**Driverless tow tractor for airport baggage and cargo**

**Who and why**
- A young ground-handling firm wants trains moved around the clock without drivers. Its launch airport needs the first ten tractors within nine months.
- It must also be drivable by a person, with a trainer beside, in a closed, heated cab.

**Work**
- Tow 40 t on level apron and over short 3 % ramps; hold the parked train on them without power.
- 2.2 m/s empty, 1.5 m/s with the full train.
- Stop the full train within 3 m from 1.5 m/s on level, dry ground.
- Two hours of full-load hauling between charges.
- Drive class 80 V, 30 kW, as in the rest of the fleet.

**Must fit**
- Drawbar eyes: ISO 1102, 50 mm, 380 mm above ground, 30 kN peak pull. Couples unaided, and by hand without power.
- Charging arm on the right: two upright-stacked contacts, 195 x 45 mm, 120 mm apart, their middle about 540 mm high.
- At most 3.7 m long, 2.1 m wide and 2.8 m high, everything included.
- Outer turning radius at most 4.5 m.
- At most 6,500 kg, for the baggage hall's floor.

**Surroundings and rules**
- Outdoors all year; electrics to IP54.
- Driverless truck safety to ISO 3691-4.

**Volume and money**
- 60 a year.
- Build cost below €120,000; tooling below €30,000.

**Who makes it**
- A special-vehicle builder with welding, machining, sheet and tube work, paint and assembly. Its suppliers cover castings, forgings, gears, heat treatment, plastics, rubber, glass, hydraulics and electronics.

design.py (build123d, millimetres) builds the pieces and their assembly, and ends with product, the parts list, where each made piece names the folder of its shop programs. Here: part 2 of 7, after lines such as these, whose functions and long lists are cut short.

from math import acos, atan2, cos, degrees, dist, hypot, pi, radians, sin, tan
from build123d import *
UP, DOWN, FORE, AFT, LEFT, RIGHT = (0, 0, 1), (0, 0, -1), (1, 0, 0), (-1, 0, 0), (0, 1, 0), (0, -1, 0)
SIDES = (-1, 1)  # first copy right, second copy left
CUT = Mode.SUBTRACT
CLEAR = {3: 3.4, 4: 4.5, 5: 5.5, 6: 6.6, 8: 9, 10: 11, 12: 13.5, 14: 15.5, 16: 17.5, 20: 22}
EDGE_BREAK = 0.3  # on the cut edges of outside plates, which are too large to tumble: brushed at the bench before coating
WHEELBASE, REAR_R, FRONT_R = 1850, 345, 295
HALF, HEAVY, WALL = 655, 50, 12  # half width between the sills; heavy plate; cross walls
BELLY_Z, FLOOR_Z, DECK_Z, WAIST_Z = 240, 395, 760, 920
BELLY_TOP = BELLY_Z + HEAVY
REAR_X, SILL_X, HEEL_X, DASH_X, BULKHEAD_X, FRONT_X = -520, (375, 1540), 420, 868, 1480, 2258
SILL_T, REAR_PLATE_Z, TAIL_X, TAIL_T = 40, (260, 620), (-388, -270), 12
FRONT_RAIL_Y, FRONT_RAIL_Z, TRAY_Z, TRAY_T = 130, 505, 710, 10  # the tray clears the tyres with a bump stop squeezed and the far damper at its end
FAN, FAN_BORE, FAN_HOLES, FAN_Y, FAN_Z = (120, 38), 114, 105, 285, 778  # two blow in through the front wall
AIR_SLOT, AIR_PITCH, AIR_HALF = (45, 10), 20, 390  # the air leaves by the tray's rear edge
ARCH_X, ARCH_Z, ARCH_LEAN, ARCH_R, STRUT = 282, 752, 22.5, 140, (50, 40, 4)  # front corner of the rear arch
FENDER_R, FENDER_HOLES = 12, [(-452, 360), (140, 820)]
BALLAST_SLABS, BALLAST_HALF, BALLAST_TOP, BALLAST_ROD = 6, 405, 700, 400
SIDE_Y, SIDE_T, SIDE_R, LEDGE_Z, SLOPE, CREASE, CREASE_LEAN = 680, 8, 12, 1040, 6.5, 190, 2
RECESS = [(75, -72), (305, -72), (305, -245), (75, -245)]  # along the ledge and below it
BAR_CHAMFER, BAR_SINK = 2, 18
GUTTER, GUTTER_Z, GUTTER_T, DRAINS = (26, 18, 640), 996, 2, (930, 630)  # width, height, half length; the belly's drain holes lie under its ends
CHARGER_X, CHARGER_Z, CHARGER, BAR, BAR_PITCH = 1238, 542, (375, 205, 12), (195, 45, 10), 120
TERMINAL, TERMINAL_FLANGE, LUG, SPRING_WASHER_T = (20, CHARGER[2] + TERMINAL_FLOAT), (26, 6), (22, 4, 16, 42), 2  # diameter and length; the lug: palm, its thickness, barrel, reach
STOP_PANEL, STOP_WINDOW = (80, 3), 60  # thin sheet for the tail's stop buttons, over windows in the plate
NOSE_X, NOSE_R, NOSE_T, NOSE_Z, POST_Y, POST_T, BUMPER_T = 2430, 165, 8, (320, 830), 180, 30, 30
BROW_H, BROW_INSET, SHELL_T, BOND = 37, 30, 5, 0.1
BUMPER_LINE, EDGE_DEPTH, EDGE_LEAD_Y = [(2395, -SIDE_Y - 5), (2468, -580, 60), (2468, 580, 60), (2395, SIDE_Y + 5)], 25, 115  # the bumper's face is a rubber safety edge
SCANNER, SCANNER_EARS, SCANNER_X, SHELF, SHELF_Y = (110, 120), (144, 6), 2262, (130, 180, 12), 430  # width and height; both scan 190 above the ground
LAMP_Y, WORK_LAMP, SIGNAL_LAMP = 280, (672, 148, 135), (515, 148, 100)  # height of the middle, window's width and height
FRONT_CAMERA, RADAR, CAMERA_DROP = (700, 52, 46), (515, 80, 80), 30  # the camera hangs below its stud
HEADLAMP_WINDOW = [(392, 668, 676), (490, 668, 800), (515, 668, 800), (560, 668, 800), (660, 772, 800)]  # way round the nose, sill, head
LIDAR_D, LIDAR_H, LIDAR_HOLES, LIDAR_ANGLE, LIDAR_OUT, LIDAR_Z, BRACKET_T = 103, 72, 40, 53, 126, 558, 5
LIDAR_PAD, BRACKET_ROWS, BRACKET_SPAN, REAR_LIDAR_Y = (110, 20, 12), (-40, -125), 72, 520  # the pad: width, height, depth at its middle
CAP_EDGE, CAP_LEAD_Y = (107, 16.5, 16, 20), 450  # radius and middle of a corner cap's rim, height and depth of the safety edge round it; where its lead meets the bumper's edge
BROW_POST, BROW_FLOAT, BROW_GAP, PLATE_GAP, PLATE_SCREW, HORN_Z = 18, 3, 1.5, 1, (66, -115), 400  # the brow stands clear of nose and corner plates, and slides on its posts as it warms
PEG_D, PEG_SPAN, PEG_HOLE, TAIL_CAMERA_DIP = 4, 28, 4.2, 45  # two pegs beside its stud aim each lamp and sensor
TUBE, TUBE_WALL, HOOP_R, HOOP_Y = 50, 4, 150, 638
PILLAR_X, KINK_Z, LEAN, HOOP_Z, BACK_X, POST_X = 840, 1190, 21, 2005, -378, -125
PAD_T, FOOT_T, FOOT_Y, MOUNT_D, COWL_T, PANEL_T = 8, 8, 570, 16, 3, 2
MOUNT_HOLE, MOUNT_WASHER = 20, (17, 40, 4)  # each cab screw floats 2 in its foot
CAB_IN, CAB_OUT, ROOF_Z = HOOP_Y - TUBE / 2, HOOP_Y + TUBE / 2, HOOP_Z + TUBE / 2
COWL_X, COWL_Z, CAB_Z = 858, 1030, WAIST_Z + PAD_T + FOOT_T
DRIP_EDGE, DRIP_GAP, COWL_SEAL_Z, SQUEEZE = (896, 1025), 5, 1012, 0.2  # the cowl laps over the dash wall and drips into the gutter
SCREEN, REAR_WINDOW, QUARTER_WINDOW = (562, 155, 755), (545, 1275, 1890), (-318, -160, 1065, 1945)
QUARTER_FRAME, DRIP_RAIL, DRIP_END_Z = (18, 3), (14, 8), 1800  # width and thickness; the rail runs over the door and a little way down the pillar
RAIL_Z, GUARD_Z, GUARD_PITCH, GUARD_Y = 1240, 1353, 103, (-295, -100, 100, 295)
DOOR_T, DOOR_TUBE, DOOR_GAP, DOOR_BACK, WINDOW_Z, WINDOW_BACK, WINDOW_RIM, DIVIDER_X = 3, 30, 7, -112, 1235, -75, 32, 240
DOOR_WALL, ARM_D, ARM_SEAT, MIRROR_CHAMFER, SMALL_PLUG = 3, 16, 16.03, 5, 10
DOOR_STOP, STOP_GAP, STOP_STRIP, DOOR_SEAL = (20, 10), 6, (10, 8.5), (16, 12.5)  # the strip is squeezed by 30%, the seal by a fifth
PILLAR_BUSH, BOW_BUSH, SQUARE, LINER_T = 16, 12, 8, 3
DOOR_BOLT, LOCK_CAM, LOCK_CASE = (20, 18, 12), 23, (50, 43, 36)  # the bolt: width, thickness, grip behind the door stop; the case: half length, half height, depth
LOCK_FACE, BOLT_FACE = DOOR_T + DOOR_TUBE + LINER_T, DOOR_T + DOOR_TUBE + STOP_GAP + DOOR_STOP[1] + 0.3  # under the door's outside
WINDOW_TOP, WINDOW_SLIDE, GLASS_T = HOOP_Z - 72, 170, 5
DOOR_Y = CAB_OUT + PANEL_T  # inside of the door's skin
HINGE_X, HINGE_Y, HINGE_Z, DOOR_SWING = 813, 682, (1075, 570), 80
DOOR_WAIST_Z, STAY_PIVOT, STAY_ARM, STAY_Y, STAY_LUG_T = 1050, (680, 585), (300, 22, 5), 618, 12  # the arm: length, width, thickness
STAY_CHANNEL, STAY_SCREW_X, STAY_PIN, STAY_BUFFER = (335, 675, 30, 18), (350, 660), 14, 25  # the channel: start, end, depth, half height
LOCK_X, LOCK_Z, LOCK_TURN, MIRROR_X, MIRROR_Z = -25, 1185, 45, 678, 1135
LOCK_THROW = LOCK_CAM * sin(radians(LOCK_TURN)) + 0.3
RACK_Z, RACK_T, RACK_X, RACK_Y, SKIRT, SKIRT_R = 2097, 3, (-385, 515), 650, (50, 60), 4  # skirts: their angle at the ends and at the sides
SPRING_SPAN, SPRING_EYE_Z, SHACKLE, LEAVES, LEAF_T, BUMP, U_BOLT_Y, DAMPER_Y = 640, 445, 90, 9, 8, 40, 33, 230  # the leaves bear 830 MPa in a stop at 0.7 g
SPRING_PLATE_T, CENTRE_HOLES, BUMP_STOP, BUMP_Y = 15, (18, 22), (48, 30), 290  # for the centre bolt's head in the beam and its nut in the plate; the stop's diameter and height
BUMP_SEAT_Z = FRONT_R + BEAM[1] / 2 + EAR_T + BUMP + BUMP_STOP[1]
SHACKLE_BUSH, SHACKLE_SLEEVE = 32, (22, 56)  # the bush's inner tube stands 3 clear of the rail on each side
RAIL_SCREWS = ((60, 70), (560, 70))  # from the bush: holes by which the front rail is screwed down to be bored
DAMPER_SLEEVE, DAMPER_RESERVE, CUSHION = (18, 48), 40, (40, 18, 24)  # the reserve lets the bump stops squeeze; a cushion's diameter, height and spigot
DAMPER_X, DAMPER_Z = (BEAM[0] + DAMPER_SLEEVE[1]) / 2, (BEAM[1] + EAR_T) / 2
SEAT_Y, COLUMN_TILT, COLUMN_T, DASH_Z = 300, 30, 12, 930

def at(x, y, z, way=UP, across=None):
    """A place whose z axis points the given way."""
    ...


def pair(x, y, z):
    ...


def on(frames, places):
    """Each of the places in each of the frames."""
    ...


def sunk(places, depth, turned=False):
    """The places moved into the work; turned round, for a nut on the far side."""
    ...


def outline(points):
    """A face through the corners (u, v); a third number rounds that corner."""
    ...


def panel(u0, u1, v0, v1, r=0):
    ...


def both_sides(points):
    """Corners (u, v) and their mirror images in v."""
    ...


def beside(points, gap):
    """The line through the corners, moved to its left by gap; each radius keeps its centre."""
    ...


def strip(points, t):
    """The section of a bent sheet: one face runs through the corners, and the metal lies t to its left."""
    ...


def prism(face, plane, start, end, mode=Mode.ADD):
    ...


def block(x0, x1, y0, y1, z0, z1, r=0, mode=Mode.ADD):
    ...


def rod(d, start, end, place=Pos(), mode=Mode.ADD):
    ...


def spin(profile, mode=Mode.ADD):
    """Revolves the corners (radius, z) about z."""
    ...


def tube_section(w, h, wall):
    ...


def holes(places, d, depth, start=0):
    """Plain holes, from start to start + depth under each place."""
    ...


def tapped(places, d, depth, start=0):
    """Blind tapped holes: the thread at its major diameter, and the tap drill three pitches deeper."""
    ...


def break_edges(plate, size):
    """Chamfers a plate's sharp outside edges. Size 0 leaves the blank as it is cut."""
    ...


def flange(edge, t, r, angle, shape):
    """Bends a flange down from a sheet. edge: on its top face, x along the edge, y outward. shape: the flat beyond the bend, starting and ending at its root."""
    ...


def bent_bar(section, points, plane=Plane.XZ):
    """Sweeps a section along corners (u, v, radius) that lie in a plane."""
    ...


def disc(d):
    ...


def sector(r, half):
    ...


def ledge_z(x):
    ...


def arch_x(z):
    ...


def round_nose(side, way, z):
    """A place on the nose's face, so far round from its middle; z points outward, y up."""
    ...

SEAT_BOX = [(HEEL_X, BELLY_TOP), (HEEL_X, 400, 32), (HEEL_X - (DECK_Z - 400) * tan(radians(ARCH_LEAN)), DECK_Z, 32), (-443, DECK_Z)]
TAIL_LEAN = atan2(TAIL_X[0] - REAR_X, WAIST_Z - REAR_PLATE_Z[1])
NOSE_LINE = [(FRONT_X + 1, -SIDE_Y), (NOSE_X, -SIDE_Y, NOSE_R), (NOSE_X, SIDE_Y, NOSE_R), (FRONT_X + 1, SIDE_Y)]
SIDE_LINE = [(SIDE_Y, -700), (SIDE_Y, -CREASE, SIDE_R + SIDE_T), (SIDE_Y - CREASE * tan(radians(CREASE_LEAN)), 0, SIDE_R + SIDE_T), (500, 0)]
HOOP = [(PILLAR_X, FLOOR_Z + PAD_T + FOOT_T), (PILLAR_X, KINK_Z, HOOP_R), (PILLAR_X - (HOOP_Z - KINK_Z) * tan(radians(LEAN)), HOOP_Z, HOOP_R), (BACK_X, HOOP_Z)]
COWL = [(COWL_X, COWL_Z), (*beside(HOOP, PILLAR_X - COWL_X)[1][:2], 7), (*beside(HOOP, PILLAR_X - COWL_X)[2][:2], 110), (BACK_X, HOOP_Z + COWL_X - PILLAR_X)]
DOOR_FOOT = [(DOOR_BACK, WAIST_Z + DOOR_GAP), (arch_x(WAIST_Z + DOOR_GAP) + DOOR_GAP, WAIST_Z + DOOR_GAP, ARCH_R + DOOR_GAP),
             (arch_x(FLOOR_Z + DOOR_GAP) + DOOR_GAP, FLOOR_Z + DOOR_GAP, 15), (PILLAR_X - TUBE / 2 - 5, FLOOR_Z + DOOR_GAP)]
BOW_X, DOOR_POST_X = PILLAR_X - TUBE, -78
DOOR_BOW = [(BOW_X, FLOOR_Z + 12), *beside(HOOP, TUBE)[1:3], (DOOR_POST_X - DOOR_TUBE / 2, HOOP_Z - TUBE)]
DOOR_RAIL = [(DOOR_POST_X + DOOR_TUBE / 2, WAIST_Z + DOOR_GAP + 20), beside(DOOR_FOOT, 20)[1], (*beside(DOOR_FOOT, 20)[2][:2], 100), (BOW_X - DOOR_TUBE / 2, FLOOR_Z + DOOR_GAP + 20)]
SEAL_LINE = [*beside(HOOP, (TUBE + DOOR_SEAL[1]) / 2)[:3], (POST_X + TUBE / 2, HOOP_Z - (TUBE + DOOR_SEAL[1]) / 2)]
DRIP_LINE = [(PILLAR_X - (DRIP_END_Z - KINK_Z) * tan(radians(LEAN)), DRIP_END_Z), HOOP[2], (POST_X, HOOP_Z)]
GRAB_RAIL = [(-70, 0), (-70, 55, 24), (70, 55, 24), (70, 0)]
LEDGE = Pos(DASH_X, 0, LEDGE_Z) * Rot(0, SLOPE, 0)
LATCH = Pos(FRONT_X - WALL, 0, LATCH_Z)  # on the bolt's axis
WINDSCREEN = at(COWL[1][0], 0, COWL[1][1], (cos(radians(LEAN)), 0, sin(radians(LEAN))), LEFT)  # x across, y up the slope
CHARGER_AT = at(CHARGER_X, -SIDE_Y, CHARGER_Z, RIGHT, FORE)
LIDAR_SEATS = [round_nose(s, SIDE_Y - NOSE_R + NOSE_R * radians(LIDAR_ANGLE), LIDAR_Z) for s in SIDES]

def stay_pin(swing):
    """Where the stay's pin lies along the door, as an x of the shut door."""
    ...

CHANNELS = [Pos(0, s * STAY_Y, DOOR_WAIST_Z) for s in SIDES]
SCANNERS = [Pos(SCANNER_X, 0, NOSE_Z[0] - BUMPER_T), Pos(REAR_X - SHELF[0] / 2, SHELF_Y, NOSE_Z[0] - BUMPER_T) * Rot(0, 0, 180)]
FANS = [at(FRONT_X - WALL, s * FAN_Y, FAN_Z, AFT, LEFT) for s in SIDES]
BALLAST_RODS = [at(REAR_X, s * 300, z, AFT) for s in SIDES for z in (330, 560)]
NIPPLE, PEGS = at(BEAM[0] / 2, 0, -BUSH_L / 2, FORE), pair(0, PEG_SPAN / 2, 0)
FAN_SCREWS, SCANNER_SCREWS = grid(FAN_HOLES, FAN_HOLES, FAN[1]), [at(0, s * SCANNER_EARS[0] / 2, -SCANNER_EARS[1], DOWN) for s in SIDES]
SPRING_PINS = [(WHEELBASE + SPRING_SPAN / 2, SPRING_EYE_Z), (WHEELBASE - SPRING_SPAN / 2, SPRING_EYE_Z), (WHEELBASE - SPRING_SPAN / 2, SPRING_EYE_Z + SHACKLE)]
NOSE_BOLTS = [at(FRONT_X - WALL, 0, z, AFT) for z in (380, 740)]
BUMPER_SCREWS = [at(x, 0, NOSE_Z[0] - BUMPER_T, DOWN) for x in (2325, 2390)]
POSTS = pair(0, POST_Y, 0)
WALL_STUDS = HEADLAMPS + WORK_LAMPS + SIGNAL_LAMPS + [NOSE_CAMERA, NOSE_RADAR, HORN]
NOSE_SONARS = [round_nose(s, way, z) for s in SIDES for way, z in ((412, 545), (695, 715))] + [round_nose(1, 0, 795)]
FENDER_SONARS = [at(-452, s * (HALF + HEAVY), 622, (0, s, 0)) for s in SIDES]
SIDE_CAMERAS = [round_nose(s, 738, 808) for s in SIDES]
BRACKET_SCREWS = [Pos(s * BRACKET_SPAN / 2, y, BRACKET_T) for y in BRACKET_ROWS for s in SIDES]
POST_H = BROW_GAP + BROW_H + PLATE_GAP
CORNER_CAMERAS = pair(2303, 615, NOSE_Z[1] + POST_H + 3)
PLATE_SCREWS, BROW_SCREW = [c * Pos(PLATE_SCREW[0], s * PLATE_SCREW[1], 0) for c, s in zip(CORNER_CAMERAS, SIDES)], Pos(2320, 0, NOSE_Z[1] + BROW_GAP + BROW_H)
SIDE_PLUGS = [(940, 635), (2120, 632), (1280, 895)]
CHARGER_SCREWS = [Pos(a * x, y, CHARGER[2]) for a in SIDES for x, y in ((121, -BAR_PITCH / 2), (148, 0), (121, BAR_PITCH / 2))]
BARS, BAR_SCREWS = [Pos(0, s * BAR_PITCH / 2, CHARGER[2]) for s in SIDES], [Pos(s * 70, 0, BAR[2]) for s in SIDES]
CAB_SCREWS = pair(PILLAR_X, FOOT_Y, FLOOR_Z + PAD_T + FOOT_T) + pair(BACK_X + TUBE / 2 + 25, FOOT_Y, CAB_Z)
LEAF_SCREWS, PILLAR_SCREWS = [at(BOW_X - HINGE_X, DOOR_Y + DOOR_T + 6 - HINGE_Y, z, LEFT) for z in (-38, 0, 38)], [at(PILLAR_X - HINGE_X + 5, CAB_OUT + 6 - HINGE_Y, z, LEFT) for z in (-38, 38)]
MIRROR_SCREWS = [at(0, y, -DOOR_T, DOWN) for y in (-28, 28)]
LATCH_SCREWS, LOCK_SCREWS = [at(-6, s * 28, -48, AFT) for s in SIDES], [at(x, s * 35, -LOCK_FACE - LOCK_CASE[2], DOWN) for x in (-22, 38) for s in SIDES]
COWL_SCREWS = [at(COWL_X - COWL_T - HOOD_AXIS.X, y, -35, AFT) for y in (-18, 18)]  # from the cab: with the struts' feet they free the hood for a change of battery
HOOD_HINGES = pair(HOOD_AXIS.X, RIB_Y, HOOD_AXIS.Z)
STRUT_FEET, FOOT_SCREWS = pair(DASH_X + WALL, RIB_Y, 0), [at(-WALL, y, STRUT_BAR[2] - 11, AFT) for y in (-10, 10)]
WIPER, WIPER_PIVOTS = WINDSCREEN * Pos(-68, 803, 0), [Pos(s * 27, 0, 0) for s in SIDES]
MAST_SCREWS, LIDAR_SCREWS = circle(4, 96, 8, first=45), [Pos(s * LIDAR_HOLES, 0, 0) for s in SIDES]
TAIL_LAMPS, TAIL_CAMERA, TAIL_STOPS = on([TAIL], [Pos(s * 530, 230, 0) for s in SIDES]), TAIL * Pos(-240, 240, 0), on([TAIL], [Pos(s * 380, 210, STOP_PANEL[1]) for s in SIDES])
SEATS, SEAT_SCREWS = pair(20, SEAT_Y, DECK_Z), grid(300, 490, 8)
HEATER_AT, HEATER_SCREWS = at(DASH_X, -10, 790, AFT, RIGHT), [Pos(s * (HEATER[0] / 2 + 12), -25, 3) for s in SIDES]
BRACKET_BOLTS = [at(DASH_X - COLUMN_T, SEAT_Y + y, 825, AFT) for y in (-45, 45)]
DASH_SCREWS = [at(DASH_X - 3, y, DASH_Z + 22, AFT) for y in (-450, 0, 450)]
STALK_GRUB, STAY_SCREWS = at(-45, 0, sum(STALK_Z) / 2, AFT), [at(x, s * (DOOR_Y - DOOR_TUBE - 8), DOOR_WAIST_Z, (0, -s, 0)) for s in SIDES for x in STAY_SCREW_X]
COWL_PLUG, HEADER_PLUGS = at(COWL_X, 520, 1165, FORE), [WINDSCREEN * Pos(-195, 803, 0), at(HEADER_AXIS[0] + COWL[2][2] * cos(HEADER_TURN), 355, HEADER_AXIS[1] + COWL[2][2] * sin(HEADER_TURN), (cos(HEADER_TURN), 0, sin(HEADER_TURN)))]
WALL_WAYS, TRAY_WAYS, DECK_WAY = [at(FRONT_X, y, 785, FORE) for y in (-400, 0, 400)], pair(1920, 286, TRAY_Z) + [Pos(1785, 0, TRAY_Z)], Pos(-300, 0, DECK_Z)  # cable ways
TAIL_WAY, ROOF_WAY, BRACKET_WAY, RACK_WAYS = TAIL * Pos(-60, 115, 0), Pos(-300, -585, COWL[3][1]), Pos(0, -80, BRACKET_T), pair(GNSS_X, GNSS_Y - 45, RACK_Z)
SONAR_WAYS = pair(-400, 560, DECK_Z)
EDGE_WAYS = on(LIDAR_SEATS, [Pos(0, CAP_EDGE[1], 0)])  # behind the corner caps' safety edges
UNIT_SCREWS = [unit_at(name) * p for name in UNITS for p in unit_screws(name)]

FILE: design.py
def make_ballast_slab(edge_break=EDGE_BREAK):
    with BuildPart() as p:
        prism(panel(-BALLAST_HALF, BALLAST_HALF, REAR_PLATE_Z[0], BALLAST_TOP, 20), Plane.YZ, 0, HEAVY)
        break_edges(p.part, edge_break)
        holes(on([Pos(-REAR_X, 0, 0)], BALLAST_RODS), CLEAR[20], HEAVY)
    return p.part


def make_seat_box(edge_break=EDGE_BREAK):
    with BuildPart() as p:
        prism(strip(SEAT_BOX, WALL), Plane.XZ, -HALF, HALF)
        for s in SIDES:
            prism(panel(s * 250 - 110, s * 250 + 110, BELLY_TOP - 20, BELLY_TOP + 48, 12), Plane.YZ, HEEL_X - 20, HEEL_X + 5, CUT)
        break_edges(p.part, edge_break)
        holes(on(SEATS, SEAT_SCREWS), 8, WALL, 8)
        holes([DECK_WAY], 50, WALL)
        holes(SONAR_WAYS, 24, WALL)
    return p.part


def make_tail(edge_break=EDGE_BREAK):
    foot = TAIL_T * tan(TAIL_LEAN)
    with BuildPart() as p:
        prism(strip([(TAIL_X[1], WAIST_Z), (TAIL_X[0], WAIST_Z, 34), (REAR_X + foot * sin(TAIL_LEAN), REAR_PLATE_Z[1] + foot * cos(TAIL_LEAN))], TAIL_T), Plane.XZ, -HALF, HALF)
        break_edges(p.part, edge_break)
        holes(CAB_SCREWS[2:], 12, TAIL_T, PAD_T + FOOT_T)
        holes(TAIL_LAMPS + [TAIL_CAMERA], CLEAR[10], TAIL_T)
        holes(on([TAIL_CAMERA], PEGS), PEG_HOLE, TAIL_T)
        holes(TAIL_STOPS, STOP_WINDOW, TAIL_T, STOP_PANEL[1])
        holes([TAIL_WAY], 24, TAIL_T)
    return p.part


def make_stop_panel():
    size, t = STOP_PANEL
    with BuildPart() as p:
        block(-size / 2, size / 2, -size / 2, size / 2, -t, 0, 8)
        holes([Pos()], 22.5, t)
    return p.part


def make_scanner_shelf():  # on the rear plate; the rear scanner hangs under it
    length, width, t = SHELF
    with BuildPart() as p:
        prism(outline(both_sides([(-length / 2, width / 2), (length / 2, width / 2, 30)])), Plane.XY, 0, t)
        holes(SCANNER_SCREWS, 8, t, SCANNER_EARS[1])
    return p.part


def make_fender(side, edge_break=EDGE_BREAK):
    with BuildPart() as p:
        prism(outline([(REAR_X, BELLY_TOP, 20), (-385, BELLY_TOP, 20), (-385, 520, 40), (-210, ARCH_Z, 40), (ARCH_X, ARCH_Z), (arch_x(WAIST_Z), WAIST_Z, ARCH_R),
                       (TAIL_X[0], WAIST_Z, 45), (REAR_X, REAR_PLATE_Z[1], 100)]), Plane.XZ, 0, HEAVY)
        face = p.faces().sort_by(Axis.Y)[0]
        fillet(face.edges(), FENDER_R)
        if edge_break:
            chamfer(p.faces().sort_by(Axis.Y)[-1].edges(), edge_break)
        holes([at(FENDER_SONARS[0].position.X, -HEAVY, FENDER_SONARS[0].position.Z, RIGHT)], 24, HEAVY)
        holes([at(x, -HEAVY, z, RIGHT) for x, z in FENDER_HOLES], CLEAR[6], HEAVY)  # hold it down while its edge is rounded
        if side > 0:
            mirror(about=Plane.XZ, mode=Mode.REPLACE)
    return p.part


def make_arch_strut():  # along z, both ends mitred
    length = (ARCH_Z - FLOOR_Z) / cos(radians(ARCH_LEAN))
    with BuildPart() as p:
        prism(tube_section(*STRUT), Plane.XY, -length, length)
        for s in SIDES:
            split(bisect_by=Plane((0, 0, s * length / 2), z_dir=(-s * sin(radians(ARCH_LEAN)), 0, -s * cos(radians(ARCH_LEAN)))))
    return p.part


def cross_wall(x, bottom):
    """A wall across the front bay, its front face at x, that meets both side bodies below their crease."""
    inside, top = SIDE_Y - SIDE_T, round(ledge_z(x)) - 16
    foot = [(HALF, bottom), (HALF, FLOOR_Z), (inside, FLOOR_Z)] if bottom < BELLY_TOP + 1 else [(inside, bottom, 20)]
    half = foot + [(inside, top - CREASE + 5), (inside - 22, top, 20)]
    prism(outline(half + [(-q[0], *q[1:]) for q in reversed(half)]), Plane.YZ, x - WALL, x)


def make_dash_wall(edge_break=EDGE_BREAK):
    with BuildPart() as p:
        cross_wall(DASH_X + WALL, BELLY_TOP)
        for s in SIDES:
            prism(panel(s * 560 - 75, s * 560 + 75, BELLY_TOP - 20, BELLY_TOP + 50, 12), Plane.YZ, DASH_X, DASH_X + WALL, CUT)
        prism(panel(-CAB_IN - DRIP_GAP, CAB_IN + DRIP_GAP, COWL_SEAL_Z, LEDGE_Z + 20, 6), Plane.YZ, DASH_X, DASH_X + WALL, CUT)
        prism(panel(SEAT_Y - 50, SEAT_Y + 20, 635, 725, 20), Plane.YZ, DASH_X, DASH_X + WALL, CUT)  # for the pump's hoses
        break_edges(p.part, edge_break)
        holes([at(DASH_X, s * 570, 620, AFT) for s in SIDES], 80, WALL)
        holes(on(STRUT_FEET, FOOT_SCREWS), CLEAR[8], WALL)
        holes(BRACKET_BOLTS, 10, WALL, COLUMN_T)
        holes(DASH_SCREWS + on([HEATER_AT], HEATER_SCREWS), 6, WALL, 3)
    return p.part


def make_gutter():  # open at both ends
    width, high, half = GUTTER
    x = DASH_X + WALL
    with BuildPart() as p:
        prism(strip([(x, GUTTER_Z), (x + width, GUTTER_Z, 2 * GUTTER_T), (x + width, GUTTER_Z + high)], GUTTER_T), Plane.XZ, -half, half)
    return p.part


def make_cowl_seal():  # drawn free, into the cowl
    slope = (COWL_Z - DRIP_EDGE[1]) / (DRIP_EDGE[0] - COWL_X)
    top = [(x, COWL_SEAL_Z + (COWL_Z - COWL_T - slope * (x - COWL_X) - COWL_SEAL_Z) / (1 - SQUEEZE), 3) for x in (DASH_X + WALL, DASH_X)]
    with BuildPart() as p:
        prism(outline([(DASH_X, COWL_SEAL_Z), (DASH_X + WALL, COWL_SEAL_Z), *top]), Plane.XZ, -CAB_IN + 2, CAB_IN - 2)
    return p.part


def make_bulkhead(edge_break=EDGE_BREAK):
    with BuildPart() as p:
        cross_wall(BULKHEAD_X, BELLY_TOP)
        for s in SIDES:
            prism(panel(s * 565 - 75, s * 565 + 75, TRAY_Z + 10, TRAY_Z + 170, 20), Plane.YZ, BULKHEAD_X - WALL, BULKHEAD_X, CUT)
        break_edges(p.part, edge_break)
    return p.part


def make_front_wall(edge_break=EDGE_BREAK):
    with BuildPart() as p:
        cross_wall(FRONT_X, NOSE_Z[0] + 10)
        break_edges(p.part, edge_break)
        holes(on(POSTS, NOSE_BOLTS), CLEAR[16], WALL)
        holes(WALL_STUDS, CLEAR[10], WALL)
        holes(on(WALL_STUDS, PEGS), PEG_HOLE, WALL)
        holes(WALL_WAYS, 50, WALL)
        holes(FANS, FAN_BORE, WALL)
        holes(on(FANS, FAN_SCREWS), 4, WALL, FAN[1])
        holes(on([LATCH], LATCH_SCREWS), 8, WALL, 6)
    return p.part


def make_tray():
    inside, (length, width) = SIDE_Y - SIDE_T, AIR_SLOT
    with BuildPart() as p:
        prism(outline(both_sides([(BULKHEAD_X, inside), (2080, inside), (FRONT_X - WALL, inside - 1)])), Plane.XY, TRAY_Z - TRAY_T, TRAY_Z)  # ahead, the sides lean in
        holes(UNIT_SCREWS, 8, TRAY_T, 5)
        holes(pair(WHEELBASE + DAMPER_X, DAMPER_Y, TRAY_Z), CUSHION[2], TRAY_T)
        holes(TRAY_WAYS, 50, TRAY_T)
        with BuildSketch(Plane.XY.offset(TRAY_Z)):
            with Locations(*[(BULKHEAD_X + width + length / 2, y) for y in range(-AIR_HALF, AIR_HALF + 1, AIR_PITCH) if abs(abs(y) - FRONT_RAIL_Y) > HEAVY / 2 + width]):
                SlotOverall(length, width)
        extrude(amount=-TRAY_T, mode=CUT)
    return p.part


def make_front_rail(edge_break=EDGE_BREAK):
    with BuildPart() as p:
        block(BULKHEAD_X, FRONT_X - WALL, -HEAVY / 2, HEAVY / 2, FRONT_RAIL_Z, TRAY_Z - TRAY_T)
        break_edges(p.part, edge_break)
        x, z = SPRING_PINS[2]
        holes([at(x, HEAVY / 2, z, LEFT)], SHACKLE_BUSH, HEAVY)
        holes([at(x + dx, HEAVY / 2, z + dz, LEFT) for dx, dz in RAIL_SCREWS], 8, HEAVY)
    return p.part


def make_outrigger():  # carries a bump stop out over the beam's ear; drawn for the left rail
    root, tip, top = FRONT_RAIL_Y + HEAVY / 2, BUMP_Y + 25, TRAY_Z - TRAY_T
    with BuildPart() as p:
        prism(outline([(root, FRONT_RAIL_Z), (root + 30, FRONT_RAIL_Z, 20), (BUMP_Y - 30, BUMP_SEAT_Z), (tip, BUMP_SEAT_Z), (tip, BUMP_SEAT_Z + 45, 40), (root + 100, top), (root + 25, top), (root, top - 25)]), Plane.YZ, -HEAVY / 2, HEAVY / 2)
        tapped([at(0, BUMP_Y, BUMP_SEAT_Z, DOWN)], 10, 20)
    return p.part


def make_spring_hanger():
    with BuildPart() as p:
        prism(outline([(-24, -26, 20), (24, -26, 20), (55, 130, 10), (-55, 130, 10)]), Plane.XZ, -5, 5)
        holes([at(0, 5, 0, LEFT)], 16.5, 10)
    return p.part


def side_plug(side, x, z):
    """A place on the side body's face, which leans in above the crease."""
    above = max(z - ledge_z(x), -1000) * cos(radians(SLOPE)) + CREASE
    normal = (LEDGE * Rot(side * CREASE_LEAN * (above > 0), 0, 0) * Pos(0, side, 0)).position - LEDGE.position
    return at(x, side * (SIDE_Y - max(above, 0) * tan(radians(CREASE_LEAN))), z, normal)


def make_side_body(side, edge_break=EDGE_BREAK):
    section, ledge = Plane(LEDGE * Plane.YZ.location), Plane(LEDGE)
    length, skew = (FRONT_X - DASH_X) / cos(radians(SLOPE)), 30 * tan(radians(SLOPE))
    with BuildPart() as p:
        prism(strip(SIDE_LINE, SIDE_T), section, -50, length + 100)
        prism(outline([(DASH_X, FLOOR_Z), (SILL_X[1] - 5, FLOOR_Z), (1715, 648, 30), (FRONT_X, 580), (FRONT_X, ledge_z(FRONT_X) - 30), (FRONT_X + 2 * skew, ledge_z(FRONT_X) + 30),
                       (DASH_X + 2 * skew, LEDGE_Z + 30), (DASH_X, LEDGE_Z - 30)]), Plane.XZ, -SIDE_Y - 10, 0, Mode.INTERSECT)
        prism(outline([(-60, 490), (-60, CAB_IN + DRIP_GAP), (36, CAB_IN + DRIP_GAP), (70, 595), (690, 595), (length + 20, 520), (length + 20, 490)]), ledge, -SIDE_T - 5, 5, CUT)
        prism(outline([(*q, 12) for q in RECESS]), Plane(LEDGE * Pos(0, SIDE_Y, -CREASE) * Rot(CREASE_LEAN / 2, 0, 0) * Pos(0, 0, CREASE) * Plane.XZ.location), -10, 25, CUT)
        break_edges(p.part, edge_break)
        holes([side_plug(1, x, z) for x, z in SIDE_PLUGS], 22, SIDE_T + 2, -1)
        if side < 0:
            mirror(about=Plane.XZ, mode=Mode.REPLACE)
            holes(on([CHARGER_AT], CHARGER_SCREWS), 8, SIDE_T, CHARGER[2])
            prism(panel(-95, 95, -85, 85, 15), Plane(CHARGER_AT), -SIDE_T, 0, CUT)
    return p.part


def make_recess_plate():  # lies behind the side body's window and follows its crease
    line = beside(SIDE_LINE, SIDE_T)
    top, half = RECESS[0][1] + 20, (RECESS[1][0] - RECESS[0][0]) / 2 + 20
    with BuildPart() as p:
        prism(strip([(line[0][0], RECESS[2][1] - 20), line[1], (line[1][0] - (top - line[1][1]) * tan(radians(CREASE_LEAN)), top)], 4), Plane.YZ, -half, half)
    return p.part


def make_charging_plate():
    with BuildPart() as p:
        block(-CHARGER[0] / 2, CHARGER[0] / 2, -CHARGER[1] / 2, CHARGER[1] / 2, 0, CHARGER[2], 8)
        holes(CHARGER_SCREWS, CLEAR[8], CHARGER[2])
        holes(on(BARS, BAR_SCREWS), TERMINAL[0] + 0.2, CHARGER[2], BAR[2])
    return p.part


def make_charging_bar():
    with BuildPart() as p:
        block(-BAR[0] / 2, BAR[0] / 2, -BAR[1] / 2, BAR[1] / 2, 0, BAR[2], 12)
        chamfer(p.faces().sort_by(Axis.Z)[-1].edges(), BAR_CHAMFER)
        with Locations(*BAR_SCREWS):
            CounterSinkHole(CLEAR[8] / 2, BAR_SINK / 2, counter_sink_angle=90)
    return p.part


def make_terminal():  # carries current and clamp through the plate, which it only holds captive
    (d, length), (across, t) = TERMINAL, TERMINAL_FLANGE
    with BuildPart() as p:
        spin([(CLEAR[8] / 2, 0), (d / 2 - 0.5, 0), (d / 2, 0.5), (d / 2, length), (across / 2, length), (across / 2, length + t - 0.5), (across / 2 - 0.5, length + t), (CLEAR[8] / 2, length + t)])
    return p.part


def make_cable_lug():  # its barrel points along x
    palm, t, barrel, reach = LUG
    with BuildPart() as p:
        block(-palm / 2, reach / 2, -palm / 2, palm / 2, 0, t, 8)
        rod(barrel, 16, reach, at(0, 0, barrel / 2 + 1, FORE))
        holes([Pos(0, 0, t)], 8.4, t)
    return p.part


# ---- Nose
def nose_windows(rows, x0, x1):
    for y, (z, w, h) in rows:
        prism(panel(y - w / 2, y + w / 2, z - h / 2, z + h / 2, 10), Plane.YZ, x0, x1, CUT)


def headlamp_opening(sill, head, slopes, edge_break):
    """The window's section across the plate, flared at both faces to break its edges; slopes: how sill and head rise."""
    flare, (under, over) = edge_break + 1, [hypot(1, slope) for slope in slopes]
    rim = [(-NOSE_T - 1, flare), (edge_break - NOSE_T, 0), (-edge_break, 0), (1, flare)] if edge_break else [(-NOSE_T - 4, 0), (4, 0)]
    return outline([(u, sill - v * under) for u, v in rim] + [(u, head + v * over) for u, v in reversed(rim)])


def make_nose_plate(edge_break=EDGE_BREAK):
    with BuildPart() as p:
        prism(strip(NOSE_LINE, NOSE_T), Plane.XY, *NOSE_Z)
        nose_windows([(s * LAMP_Y, lamp) for s in SIDES for lamp in (WORK_LAMP, SIGNAL_LAMP)] + [(0, FRONT_CAMERA), (0, RADAR)], NOSE_X - NOSE_T, NOSE_X)
        holes(NOSE_SONARS, 24, NOSE_T + 3, -1)
        holes(SIDE_CAMERAS, CLEAR[10], NOSE_T + 2, -1)
        holes(on(SIDE_CAMERAS, PEGS), PEG_HOLE, NOSE_T + 2, -1)
        holes(on(LIDAR_SEATS, [BRACKET_WAY]), 16, NOSE_T + 2, BRACKET_T - 1)
        holes(EDGE_WAYS, 10, NOSE_T + 2, -1)
        break_edges(p.part, edge_break)
        for s in SIDES:  # the headlamp windows run round the corners, square to the plate
            for a, b in zip(HEADLAMP_WINDOW, HEADLAMP_WINDOW[1:]):
                rows = [[u + (v - u) * k / 4 for u, v in zip(a, b)] for k in range(5)]
                slopes = [(v - u) / (b[0] - a[0]) for u, v in zip(a[1:], b[1:])]
                loft([round_nose(s, way, 0) * (Plane.ZY * headlamp_opening(z0, z1, slopes, edge_break)) for way, z0, z1 in rows], mode=CUT)
            for (way, z0, z1), inward in ((HEADLAMP_WINDOW[0], s), (HEADLAMP_WINDOW[-1], -s)) if edge_break else ():
                prism(headlamp_opening(*sorted((0, inward)), (0, 0), edge_break), Plane(round_nose(s, way, 0) * Plane.ZX.location), z0, z1, CUT)
    return p.part


def make_nose_shelf():
    with BuildPart() as p:
        prism(outline(beside(NOSE_LINE, NOSE_T)), Plane.XY, NOSE_Z[1] - NOSE_T, NOSE_Z[1])
        holes([Pos(c.position.X, c.position.Y, NOSE_Z[1]) for c in CORNER_CAMERAS], CLEAR[10], NOSE_T)
    return p.part


def make_camera_post():  # carries corner plate and camera on the shelf, through the brow
    with BuildPart() as p:
        rod(BROW_POST, -POST_H, 0)
        holes([Pos()], CLEAR[10], POST_H)
    return p.part


def make_plate_post():
    return threaded_bush(BROW_POST, POST_H, 6)


def make_brow_post():  # the brow is screwed down at its middle only
    return threaded_bush(BROW_POST, BROW_GAP + BROW_H - SHELL_T, 6)


def make_lidar_pad(stock=0):  # fills the nose's round corner to a flat seat, which faces y
    width, high, depth = LIDAR_PAD
    with BuildPart() as p:
        block(-width / 2, width / 2, -NOSE_R / 4, depth + stock, -high / 2, high / 2)
        rod(2 * NOSE_R, -high, high, Pos(0, -NOSE_R, 0), CUT)
        holes([at(s * BRACKET_SPAN / 2, depth + stock, 0, LEFT) for s in SIDES], 8, 2 * depth)
    return p.part


def make_nose_post():
    with BuildPart() as p:
        block(FRONT_X, NOSE_X - NOSE_T, -POST_T / 2, POST_T / 2, NOSE_Z[0], NOSE_Z[1] - NOSE_T)
        tapped(NOSE_BOLTS, 16, 32, WALL)
        tapped(BUMPER_SCREWS, 12, 24, BUMPER_T)
    return p.part


def make_centre_panel(edge_break=EDGE_BREAK):
    with BuildPart() as p:
        prism(panel(-160, 160, NOSE_Z[0] + 15, 757, 15), Plane.YZ, NOSE_X, NOSE_X + 3)
        nose_windows([(0, FRONT_CAMERA), (0, RADAR)], NOSE_X, NOSE_X + 3)
        break_edges(p.part, edge_break)
    return p.part


def make_bumper(edge_break=EDGE_BREAK):  # a tongue behind it carries the front scanner
    (x0, y0), (x1, y1, r) = beside(BUMPER_LINE, EDGE_DEPTH)[:1:-1]
    side, tongue = SIDE_Y + 5, SCANNER_EARS[0] / 2 + 18
    with BuildPart() as p:
        prism(outline(both_sides([(SCANNER_X - 52, tongue, 20), (2290, tongue, 10), (2290, side, 15), (x0 + (x1 - x0) * (side - y0) / (y1 - y0), side), (x1, y1, r)])), Plane.XY, NOSE_Z[0] - BUMPER_T, NOSE_Z[0])
        for y in (EDGE_LEAD_Y, -CAP_LEAD_Y, CAP_LEAD_Y):  # for the safety edges' leads
            block(x1 - 60, x1 + 10, y - 8, y + 8, NOSE_Z[0] - BUMPER_T, NOSE_Z[0], 7, CUT)
        break_edges(p.part, edge_break)
        holes(on(POSTS, BUMPER_SCREWS), CLEAR[12], BUMPER_T)
        tapped(on(SCANNERS[:1], SCANNER_SCREWS), 8, 16, SCANNER_EARS[1])
    return p.part


def make_safety_edge():
    with BuildPart() as p:
        bent_bar(outline([(-BUMPER_T / 2, -EDGE_DEPTH), (BUMPER_T / 2, -EDGE_DEPTH), (BUMPER_T / 2, 0, 12), (-BUMPER_T / 2, 0, 12)]), BUMPER_LINE, Plane.XY)
    return p.part


def brow_body(wall=0.0, below=0.0):
    """The brow's outside, or with wall the room in it, carried on below its rim; the origin is BROW_GAP above the nose's top edge."""
    with BuildPart() as p:
        levels = []
        for z in (-below, BROW_H - wall):
            inset = BROW_INSET * z / BROW_H + wall * hypot(1, BROW_INSET / BROW_H)
            line, back = beside(NOSE_LINE, inset), FRONT_X + 1 + wall + 0.05 * z
            corner = (line[1][0] - NOSE_X, -line[1][1], line[1][2] - 12)
            levels.append(Pos(0, 0, z) * outline(both_sides([(back - NOSE_X, corner[1], 10 - wall), corner])))
        loft(levels, ruled=True)
        fillet(p.faces().sort_by(Axis.Z)[-1].edges(), 9 - wall)
    return p.part


def make_brow():
    outside, room = brow_body(), brow_body(SHELL_T, 5)
    with BuildPart() as p:
        add(outside)
        add(room, mode=CUT)
        holes(on([Pos(-NOSE_X, 0, -NOSE_Z[1] - BROW_GAP)], CORNER_CAMERAS + PLATE_SCREWS), BROW_POST + 2 * BROW_FLOAT, SHELL_T + 5)
        holes([Pos(-NOSE_X, 0, -NOSE_Z[1] - BROW_GAP) * BROW_SCREW], CLEAR[6], SHELL_T)
    return p.part


def make_corner_plate():  # drawn for the left corner, about the camera's stud
    with BuildPart() as p:
        prism(outline([(-34, 26, 5), (-34, -90, 5), (72, -178, 3), (88, -178, 3), (88, -72, 30), (30, 20, 30)]), Plane.XY, -1.5, 1.5)
        holes([Pos(0, 0, 1.5)], CLEAR[10], 3)
        holes(sunk(PEGS, -1.5), PEG_HOLE, 3)
        holes([Pos(*PLATE_SCREW, 1.5)], CLEAR[6], 3)
    return p.part


def make_lidar_bracket():  # its back lies on z = 0; the arm's top is y = 0
    t, r, half, drop = BRACKET_T, 6, 55, 150
    with BuildPart() as p:
        block(-half, half, -drop, -t - r, 0, t)
        reach = LIDAR_OUT - t - r
        flange(at(0, -t - r, 0, DOWN, AFT), t, r, 90, [(-half + 3, 0), (-half + 3, reach + 45, 40), (half - 3, reach + 45, 40), (half - 3, 0)])
        for s in SIDES:
            shape = [(-drop, 0), (-drop, 70, 5), (-20, 70, 5), (-20, 0)]
            flange(at(s * half, 0, 0, DOWN, (0, s, 0)), t, r, 90, [(s * q[0], *q[1:]) for q in shape][::s])
        holes(BRACKET_SCREWS, CLEAR[8], t)
        holes([BRACKET_WAY], 16, t)
        holes(on([at(0, 0, LIDAR_OUT, LEFT, FORE)], LIDAR_SCREWS), CLEAR[6], t)
    return p.part


def make_corner_cap():
    r = CAP_EDGE[0]
    with BuildPart() as p:
        spin([(0, 0), (55, 0), (r - 1, 10), (r, 11), (r, 22), (r - 3, 25), (0, 25)])
        holes(sunk(LIDAR_SCREWS, -25), CLEAR[6], 25)
    return p.part

def make_cap_edge():  # its ends meet at the back, where the lead leaves
    r, z, high, depth = CAP_EDGE
    with BuildPart() as p:
        spin([(r, z - high / 2), (r + depth, z - high / 2, 5), (r + depth, z + high / 2, 5), (r, z + high / 2)])
    return p.part


# ---- Cab: welded tube and sheet
def make_hoop():
    with BuildPart() as p:
        bent_bar(tube_section(TUBE, TUBE, TUBE_WALL), HOOP)
        holes([Pos(HINGE_X, HINGE_Y - HOOP_Y, z) * q for z in HINGE_Z for q in PILLAR_SCREWS], PILLAR_BUSH, TUBE, 6)
    return p.part


def threaded_bush(outside, length, d):
    """Welded through both walls of a tube, for a hinge's screw."""
    with BuildPart() as p:
        rod(outside, -length, 0)
        tapped([Pos()], d, 2 * d + 2)
    return p.part


def make_pillar_bush():
    return threaded_bush(PILLAR_BUSH, TUBE, 8)


def make_bow_bush():
    return threaded_bush(BOW_BUSH, DOOR_TUBE, 6)


def square_tube(size, wall, length):
    """A sawn tube along z, from 0."""
    with BuildPart() as p:
        prism(tube_section(size, size, wall), Plane.XY, 0, length)
    return p.part


def make_cab_post():
    return square_tube(TUBE, TUBE_WALL, HOOP_Z - TUBE / 2 - CAB_Z)


def make_cross_tube():
    return square_tube(TUBE, TUBE_WALL, 2 * CAB_IN)


def make_cab_foot():  # the origin is its screw
    with BuildPart() as p:
        block(-TUBE / 2, TUBE / 2, -25, CAB_OUT - FOOT_Y, -FOOT_T, 0, 4)
        holes([Pos()], MOUNT_HOLE, FOOT_T)
    return p.part


def make_rear_foot():
    with BuildPart() as p:
        block(-TUBE, TUBE / 2, -25, CAB_OUT - FOOT_Y, -FOOT_T, 0, 4)
        holes([Pos()], MOUNT_HOLE, FOOT_T)
    return p.part


def make_cab_pad():  # drawn free, into the foot: the screw, tightened on its own shoulder, squeezes it by a fifth
    seat, free = FOOT_T + PAD_T, PAD_T / (1 - SQUEEZE)
    with BuildPart() as p:
        rod(48, -seat, free - seat)
        holes([Pos()], MOUNT_D + 1, free, seat - free)
    return p.part


def screen_pane(margin):
    return panel(-SCREEN[0] - margin, SCREEN[0] + margin, SCREEN[1] - margin, SCREEN[2] + margin, 12 + margin / 3)


def make_cab_shell(edge_break=EDGE_BREAK):  # cowl, windscreen surround, header and roof in one sheet
    with BuildPart() as p:
        prism(strip([DRIP_EDGE, (*COWL[0], 4), *COWL[1:]], COWL_T), Plane.XZ, -CAB_IN, CAB_IN)
        prism(screen_pane(0), Plane(WINDSCREEN), -COWL_T, 0, CUT)
        break_edges(p.part, edge_break)
        holes(on([WIPER], WIPER_PIVOTS), 16.5, COWL_T)
        holes(on(HOOD_HINGES, COWL_SCREWS), CLEAR[6], COWL_T)
        holes([ROOF_WAY], 24, COWL_T)
        holes([COWL_PLUG] + HEADER_PLUGS, SMALL_PLUG, COWL_T + 1)
    return p.part


def make_windscreen_frame(edge_break=EDGE_BREAK):
    with BuildPart() as p:
        prism(panel(-CAB_IN + 4, CAB_IN - 4, 95, SCREEN[2] + 32, 8), Plane.XY, 0, 6)
        prism(screen_pane(14), Plane.XY, 0, 6, CUT)
        break_edges(p.part, edge_break)
    return p.part


def make_pane(face, t=5):
    with BuildPart() as p:
        prism(face, Plane.XY, 0, t)
    return p.part


def make_back_panel(edge_break=EDGE_BREAK):
    with BuildPart() as p:
        prism(panel(-DOOR_Y, DOOR_Y, CAB_Z - FOOT_T, ROOF_Z - 4, 4), Plane.YZ, BACK_X - PANEL_T, BACK_X)
        prism(panel(-REAR_WINDOW[0], REAR_WINDOW[0], *REAR_WINDOW[1:], 30), Plane.YZ, BACK_X - PANEL_T, BACK_X, CUT)
        break_edges(p.part, edge_break)
    return p.part


def make_quarter_panel(edge_break=EDGE_BREAK):
    with BuildPart() as p:
        prism(panel(BACK_X, POST_X + TUBE / 2, CAB_Z - FOOT_T, HOOP_Z - 15, 3), Plane.XZ, -PANEL_T / 2, PANEL_T / 2)
        prism(panel(*QUARTER_WINDOW, 10), Plane.XZ, -PANEL_T, PANEL_T, CUT)
        break_edges(p.part, edge_break)
    return p.part


def make_quarter_frame(edge_break=EDGE_BREAK):
    width, t = QUARTER_FRAME
    with BuildPart() as p:
        prism(panel(*(v + width * s for v, s in zip(QUARTER_WINDOW, SIDES * 2)), 16), Plane.XZ, -t / 2, t / 2)
        prism(panel(*QUARTER_WINDOW, 10), Plane.XZ, -t, t, CUT)
        break_edges(p.part, edge_break)
    return p.part


def make_drip_rail():
    out, t = DRIP_RAIL
    with BuildPart() as p:
        bent_bar(panel(-out / 2, out / 2, -t / 2, t / 2), DRIP_LINE)
    return p.part


def round_bar(d, length):
    with BuildPart() as p:
        rod(d, 0, length)
    return p.part


def make_guard_bar():
    return round_bar(10, 2 * CAB_IN)


def make_guard_upright():
    return round_bar(14, COWL[3][1] - COWL_T - TUBE - RAIL_Z - TUBE / 2)


def make_door_stop():
    with BuildPart() as p:
        block(0, DOOR_STOP[0], -DOOR_STOP[1] / 2, DOOR_STOP[1] / 2, 0, HOOP_Z - TUBE / 2 - CAB_Z)
    return p.part


def make_stay_lug():  # across the pillar's inner face; drawn for the left
    (x, y), front, back = STAY_PIVOT, PILLAR_X + TUBE / 2, PILLAR_X - TUBE / 2
    with BuildPart() as p:
        prism(outline([(front, CAB_IN), (back, CAB_IN), (x - 16, y + 14, 12), (x - 16, y - 16, 12), (front, CAB_IN - TUBE, 20)]), Plane.XY, -STAY_LUG_T / 2, STAY_LUG_T / 2)
        holes([Pos(x, y, STAY_LUG_T / 2)], 10, STAY_LUG_T)
    return p.part


def make_stop_strip(upper):  # drawn free, into the door's post; the lock's bolt passes between the two lengths
    gap = DOOR_BOLT[0] / 2 + 3
    with BuildPart() as p:
        block(DOOR_STOP[0] - STOP_STRIP[0], DOOR_STOP[0], -STOP_STRIP[1] / 2, STOP_STRIP[1] / 2, *((LOCK_Z + gap, HOOP_Z - TUBE / 2) if upper else (CAB_Z, LOCK_Z - gap)))
    return p.part


def make_edge_seal(length, gap):  # hangs from a panel's lower edge, along x; drawn free, into the frame
    with BuildPart() as p:
        prism(panel(-5, 5, -gap / (1 - SQUEEZE), 0, 3), Plane.YZ, -length / 2, length / 2)
    return p.part


def make_pillar_seal():  # drawn free, into the dash wall
    with BuildPart() as p:
        block(PILLAR_X + TUBE / 2, DASH_X + 1.5, -10, 10, HOOP[0][1], COWL_SEAL_Z)
    return p.part


def make_door_seal():  # drawn free, into the door's bow; the door's foot stays open, to drain
    with BuildPart() as p:
        bent_bar(panel(-DOOR_SEAL[0] / 2, DOOR_SEAL[0] / 2, -DOOR_SEAL[1] / 2, DOOR_SEAL[1] / 2, 3), SEAL_LINE)
    return p.part


def make_grab_rail():
    with BuildPart() as p:
        bent_bar(disc(ARM_D), GRAB_RAIL)
    return p.part


def make_rack_foot():
    with BuildPart() as p:
        spin([(0, 0), (17, 0), (18, 1), (18, RACK_Z - RACK_T - ROOF_Z - 1), (17, RACK_Z - RACK_T - ROOF_Z), (0, RACK_Z - RACK_T - ROOF_Z)])
        tapped([Pos(0, 0, RACK_Z - RACK_T - ROOF_Z)], 12, 24)
    return p.part


# ---- Doors: most pieces are symmetric in y, and serve both sides
def door_window(inset, back=None, front=None):
    """The outline of the door's window, so far inside its frame's outer edge."""
    kink, corner = beside(HOOP, HOOP_Z - WINDOW_TOP + inset)[1:3]
    low, back = WINDOW_Z + inset, WINDOW_BACK + inset if back is None else back
    if front is not None:
        return panel(back, front, low, corner[1], 6)
    return outline([(back, low, 6), (kink[0] - (low - kink[1]) * tan(radians(LEAN)), low, 50 - inset), (*corner[:2], 125 - inset), (back, corner[1], 6)])


def leaf_holes(y):
    return [Pos(HINGE_X, HINGE_Y - y, z) * q for z in HINGE_Z for q in LEAF_SCREWS]


def make_door_skin(edge_break=EDGE_BREAK):
    edge = beside(HOOP, TUBE / 2 + 5)
    with BuildPart() as p:
        prism(outline([(*DOOR_FOOT[0], 5), *DOOR_FOOT[1:3], (*DOOR_FOOT[3], 10), *edge[1:3], (DOOR_BACK, edge[3][1], 5)]), Plane.XZ, -DOOR_T / 2, DOOR_T / 2)
        prism(door_window(16), Plane.XZ, -DOOR_T, DOOR_T, CUT)
        break_edges(p.part, edge_break)
        holes(leaf_holes(DOOR_Y + DOOR_T / 2), CLEAR[6], DOOR_T, 6)
        holes([at(LOCK_X, DOOR_T / 2, LOCK_Z, LEFT)], 22.5, DOOR_T)
        holes([at(MIRROR_X, DOOR_T / 2, MIRROR_Z + q.position.Y, LEFT) for q in MIRROR_SCREWS], CLEAR[8], DOOR_T)
    return p.part


def make_door_bow():
    with BuildPart() as p:
        bent_bar(tube_section(DOOR_TUBE, DOOR_TUBE, DOOR_WALL), DOOR_BOW)
        holes(leaf_holes(DOOR_Y - DOOR_TUBE / 2), BOW_BUSH, DOOR_TUBE, 6 + DOOR_T)
    return p.part


def make_door_rail():
    with BuildPart() as p:
        bent_bar(tube_section(DOOR_TUBE, DOOR_TUBE, DOOR_WALL), DOOR_RAIL)
    return p.part


def make_door_post():
    return square_tube(DOOR_TUBE, DOOR_WALL, DOOR_BOW[3][1] - DOOR_RAIL[0][1])


def make_door_waist():
    with BuildPart() as p:
        add(square_tube(DOOR_TUBE, DOOR_WALL, BOW_X - DOOR_POST_X - DOOR_TUBE))
        holes([at(DOOR_TUBE / 2, 0, x - DOOR_POST_X - DOOR_TUBE / 2, FORE) for x in STAY_SCREW_X], BOW_BUSH, DOOR_TUBE)
    return p.part


def make_door_liner():
    foot, front = beside(DOOR_FOOT, 14), BOW_X + 8
    with BuildPart() as p:
        prism(outline([(DOOR_POST_X + 2, foot[0][1], 5), foot[1], (*foot[2][:2], 90), (front, foot[3][1], 5), (front, KINK_Z - 15, 100), (front - 22, WINDOW_Z + 16, 5), (DOOR_POST_X + 2, WINDOW_Z + 16, 5)]), Plane.XZ, -LINER_T / 2, LINER_T / 2)
        holes([at(LOCK_X, LINER_T / 2, LOCK_Z, LEFT)], 44, LINER_T)  # room for a socket on the lock's nut
        holes([at(LOCK_X + q.position.X, LINER_T / 2, LOCK_Z + q.position.Y, LEFT) for q in LOCK_SCREWS], BOW_BUSH + 2, LINER_T)
        holes([at(MIRROR_X, LINER_T / 2, MIRROR_Z + q.position.Y, LEFT) for q in MIRROR_SCREWS], 16, LINER_T)
        prism(panel(STAY_CHANNEL[0] - 2, STAY_CHANNEL[1] + 2, DOOR_WAIST_Z - STAY_CHANNEL[3] - 2, DOOR_WAIST_Z + STAY_CHANNEL[3] + 2, 2), Plane.XZ, -LINER_T, LINER_T, CUT)
    return p.part


def make_window_frame(edge_break=EDGE_BREAK):
    with BuildPart() as p:
        prism(door_window(0), Plane.XZ, -2, 2)
        prism(door_window(WINDOW_RIM, front=DIVIDER_X - 11), Plane.XZ, -2, 2, CUT)
        prism(door_window(WINDOW_RIM, back=DIVIDER_X + 11), Plane.XZ, -2, 2, CUT)
        break_edges(p.part, edge_break)
    return p.part


def make_door_glass():  # the fixed front pane
    with BuildPart() as p:
        prism(door_window(18, back=DIVIDER_X - 11), Plane.XZ, -GLASS_T / 2, GLASS_T / 2)
    return p.part


def make_slider(part):
    """The rear pane, its catch, or the flocked channel in which it slides forward."""
    half, back, front = (WINDOW_TOP - WINDOW_Z) / 2 - 10, WINDOW_BACK + 17, DIVIDER_X + 11
    with BuildPart() as p:
        if part == "glass":
            prism(panel(back, front, -half, half, 4), Plane.XZ, 2.5, 2.5 + GLASS_T)
        elif part == "catch":
            prism(panel(back + 20, back + 42, -25, 25, 6), Plane.XZ, 2.5 + GLASS_T, 22)
        else:
            block(back - 5, front + WINDOW_SLIDE + 5, -GLASS_T - 6, 0, -half - 5, half + 5)
            block(back + 13, front + WINDOW_SLIDE + 5, -GLASS_T - 6, 0, 7 - half, half - 7, mode=CUT)
            block(back, front + WINDOW_SLIDE, -GLASS_T - 2.6, -2.4, -half - 0.75, half + 0.75, mode=CUT)
    return p.part


def make_hinge_leaf(moving):  # about the pin; y is outward
    face = (DOOR_Y + DOOR_T if moving else CAB_OUT) - HINGE_Y
    with BuildPart() as p:
        if moving:
            block(-42, -13, face, face + 6, -55, 55)
            block(-14, 0, face + 3, face + 9, -24.5, 24.5)
            rod(22, -24.5, 24.5)
            holes([Pos(0, 0, 30)], 10.1, 60)
            holes(LEAF_SCREWS, CLEAR[6], 6)
        else:
            block(12, 47, face, face + 6, -55, 55)
            for s in SIDES:
                rod(22, s * 25, s * 55)
                block(0, 16, face + 3, face + 14, *sorted((s * 25, s * 55)))
            block(12, 30, face, face + 6, -21, 21, mode=CUT)
            rod(10, -30, 30)
            holes(PILLAR_SCREWS, CLEAR[8], 6)
    return p.part


def make_stay_channel(side):  # open below, so that it stays clean
    (start, end, depth, half), back, r = STAY_CHANNEL, DOOR_Y - DOOR_TUBE - STAY_Y, STAY_PIN / 2 + 0.1
    with BuildPart() as p:
        prism(panel(back - depth, back, -half, half, 2), Plane.YZ, start, end)
        block(stay_pin(0) - r - 5, stay_pin(DOOR_SWING) + STAY_PIN / 2 + STAY_BUFFER, -r, r, -half, 4, mode=CUT)
        screws = on([CHANNELS[1].inverse()], STAY_SCREWS[2:])
        holes(screws, CLEAR[6], depth)
        holes(screws, 11, depth, -depth)
        if side < 0:
            mirror(about=Plane.XZ, mode=Mode.REPLACE)
    return p.part


def make_stay_buffer():
    start, r = stay_pin(DOOR_SWING) + STAY_PIN / 2, STAY_PIN / 2 + 0.1
    with BuildPart() as p:
        block(start, start + STAY_BUFFER, -r, r, -STAY_CHANNEL[3], 4)
    return p.part


def make_stay_arm():  # along x from its pivot
    length, width, t = STAY_ARM
    with BuildPart() as p:
        block(-width / 2, length + width / 2, -width / 2, width / 2, 0, t, width / 2 - 1)
        rod(STAY_PIN, t, t + STAY_CHANNEL[3], Pos(length, 0, 0))
        holes([Pos(0, 0, t)], 12.1, t)
    return p.part


def make_lock_body():
    with BuildPart() as p:
        spin([(6.05, -30), (11, -30), (11, 0), (24, 0), (24, 8), (20, 14), (6.05, 14)])
        prism(sector(16, LOCK_TURN + 10), Plane.XY, 5, 11, CUT)  # the spindle's lug turns in it
    return p.part


def make_lock_handle():
    with BuildPart() as p:
        rod(12, 2 - LOCK_FACE, 30)
        prism(sector(15, 10), Plane.XY, 5.2, 10.8)
        rod(34, 14.5, 46)
        prism(outline([(0, -13), (185, -9, 8), (185, 9, 8), (0, 13)]), Plane.XY, 32, 46)
        block(-SQUARE / 2, SQUARE / 2, -SQUARE / 2, SQUARE / 2, -LOCK_FACE - 30, 2 - LOCK_FACE)
    return p.part


def make_slam_lock(part):
    """The case inside the door, its sprung bolt, or the inside lever, whose cam draws the bolt when either handle is turned."""
    (length, high, depth), (width, t, grip) = LOCK_CASE, DOOR_BOLT
    tip, top, back = POST_X + TUBE / 2 + DOOR_STOP[0] - grip - LOCK_X, -BOLT_FACE, -LOCK_FACE - depth
    throw, reach = LOCK_THROW, LOCK_CAM + 5
    with BuildPart() as p:
        if part == "case":
            block(-length, length, -high, high, back, -LOCK_FACE, 6)
            for place in LOCK_SCREWS:
                rod(BOW_BUSH, -depth - LINER_T, 0, place)
            block(-38, 12 + throw, -reach - 0.1, reach + 0.1, top - t - 0.1, top + 0.1, mode=CUT)
            block(-length, 0, -width / 2 - 0.1, width / 2 + 0.1, top - t - 0.1, top + 0.1, mode=CUT)
            rod(18.1, back, -LOCK_FACE, mode=CUT)
            holes(LOCK_SCREWS, CLEAR[6], depth + LINER_T)
        elif part == "bolt":  # its bevel rides over the door stop when the door is pushed shut
            prism(outline([(tip, top), (tip, top - 1), (tip + grip + 3, top - t), (-36, top - t), (-36, top)]), Plane.XZ, -width / 2, width / 2)
            block(-38, 12, -reach, reach, top - 6, top)
            block(-9.2 - throw, 12, -9.2, 9.2, top - 6, top, mode=CUT)
            for s in SIDES:
                block(4, 12, *sorted((s * 12, s * reach)), top - t + 1, top - 6)
        else:
            rod(18, back - 20, -LOCK_FACE - 1)
            block(-4, 4, -LOCK_CAM - 4, LOCK_CAM + 4, top - t + 0.1, top - 6.1, 3.99)
            prism(outline([(0, -9), (120, -8, 7), (120, 8, 7), (0, 9)]), Plane.XY, back - 20, back - 8)
            block(-SQUARE / 2 - 0.05, SQUARE / 2 + 0.05, -SQUARE / 2 - 0.05, SQUARE / 2 + 0.05, -LOCK_FACE - 32, 0, mode=CUT)
    return p.part
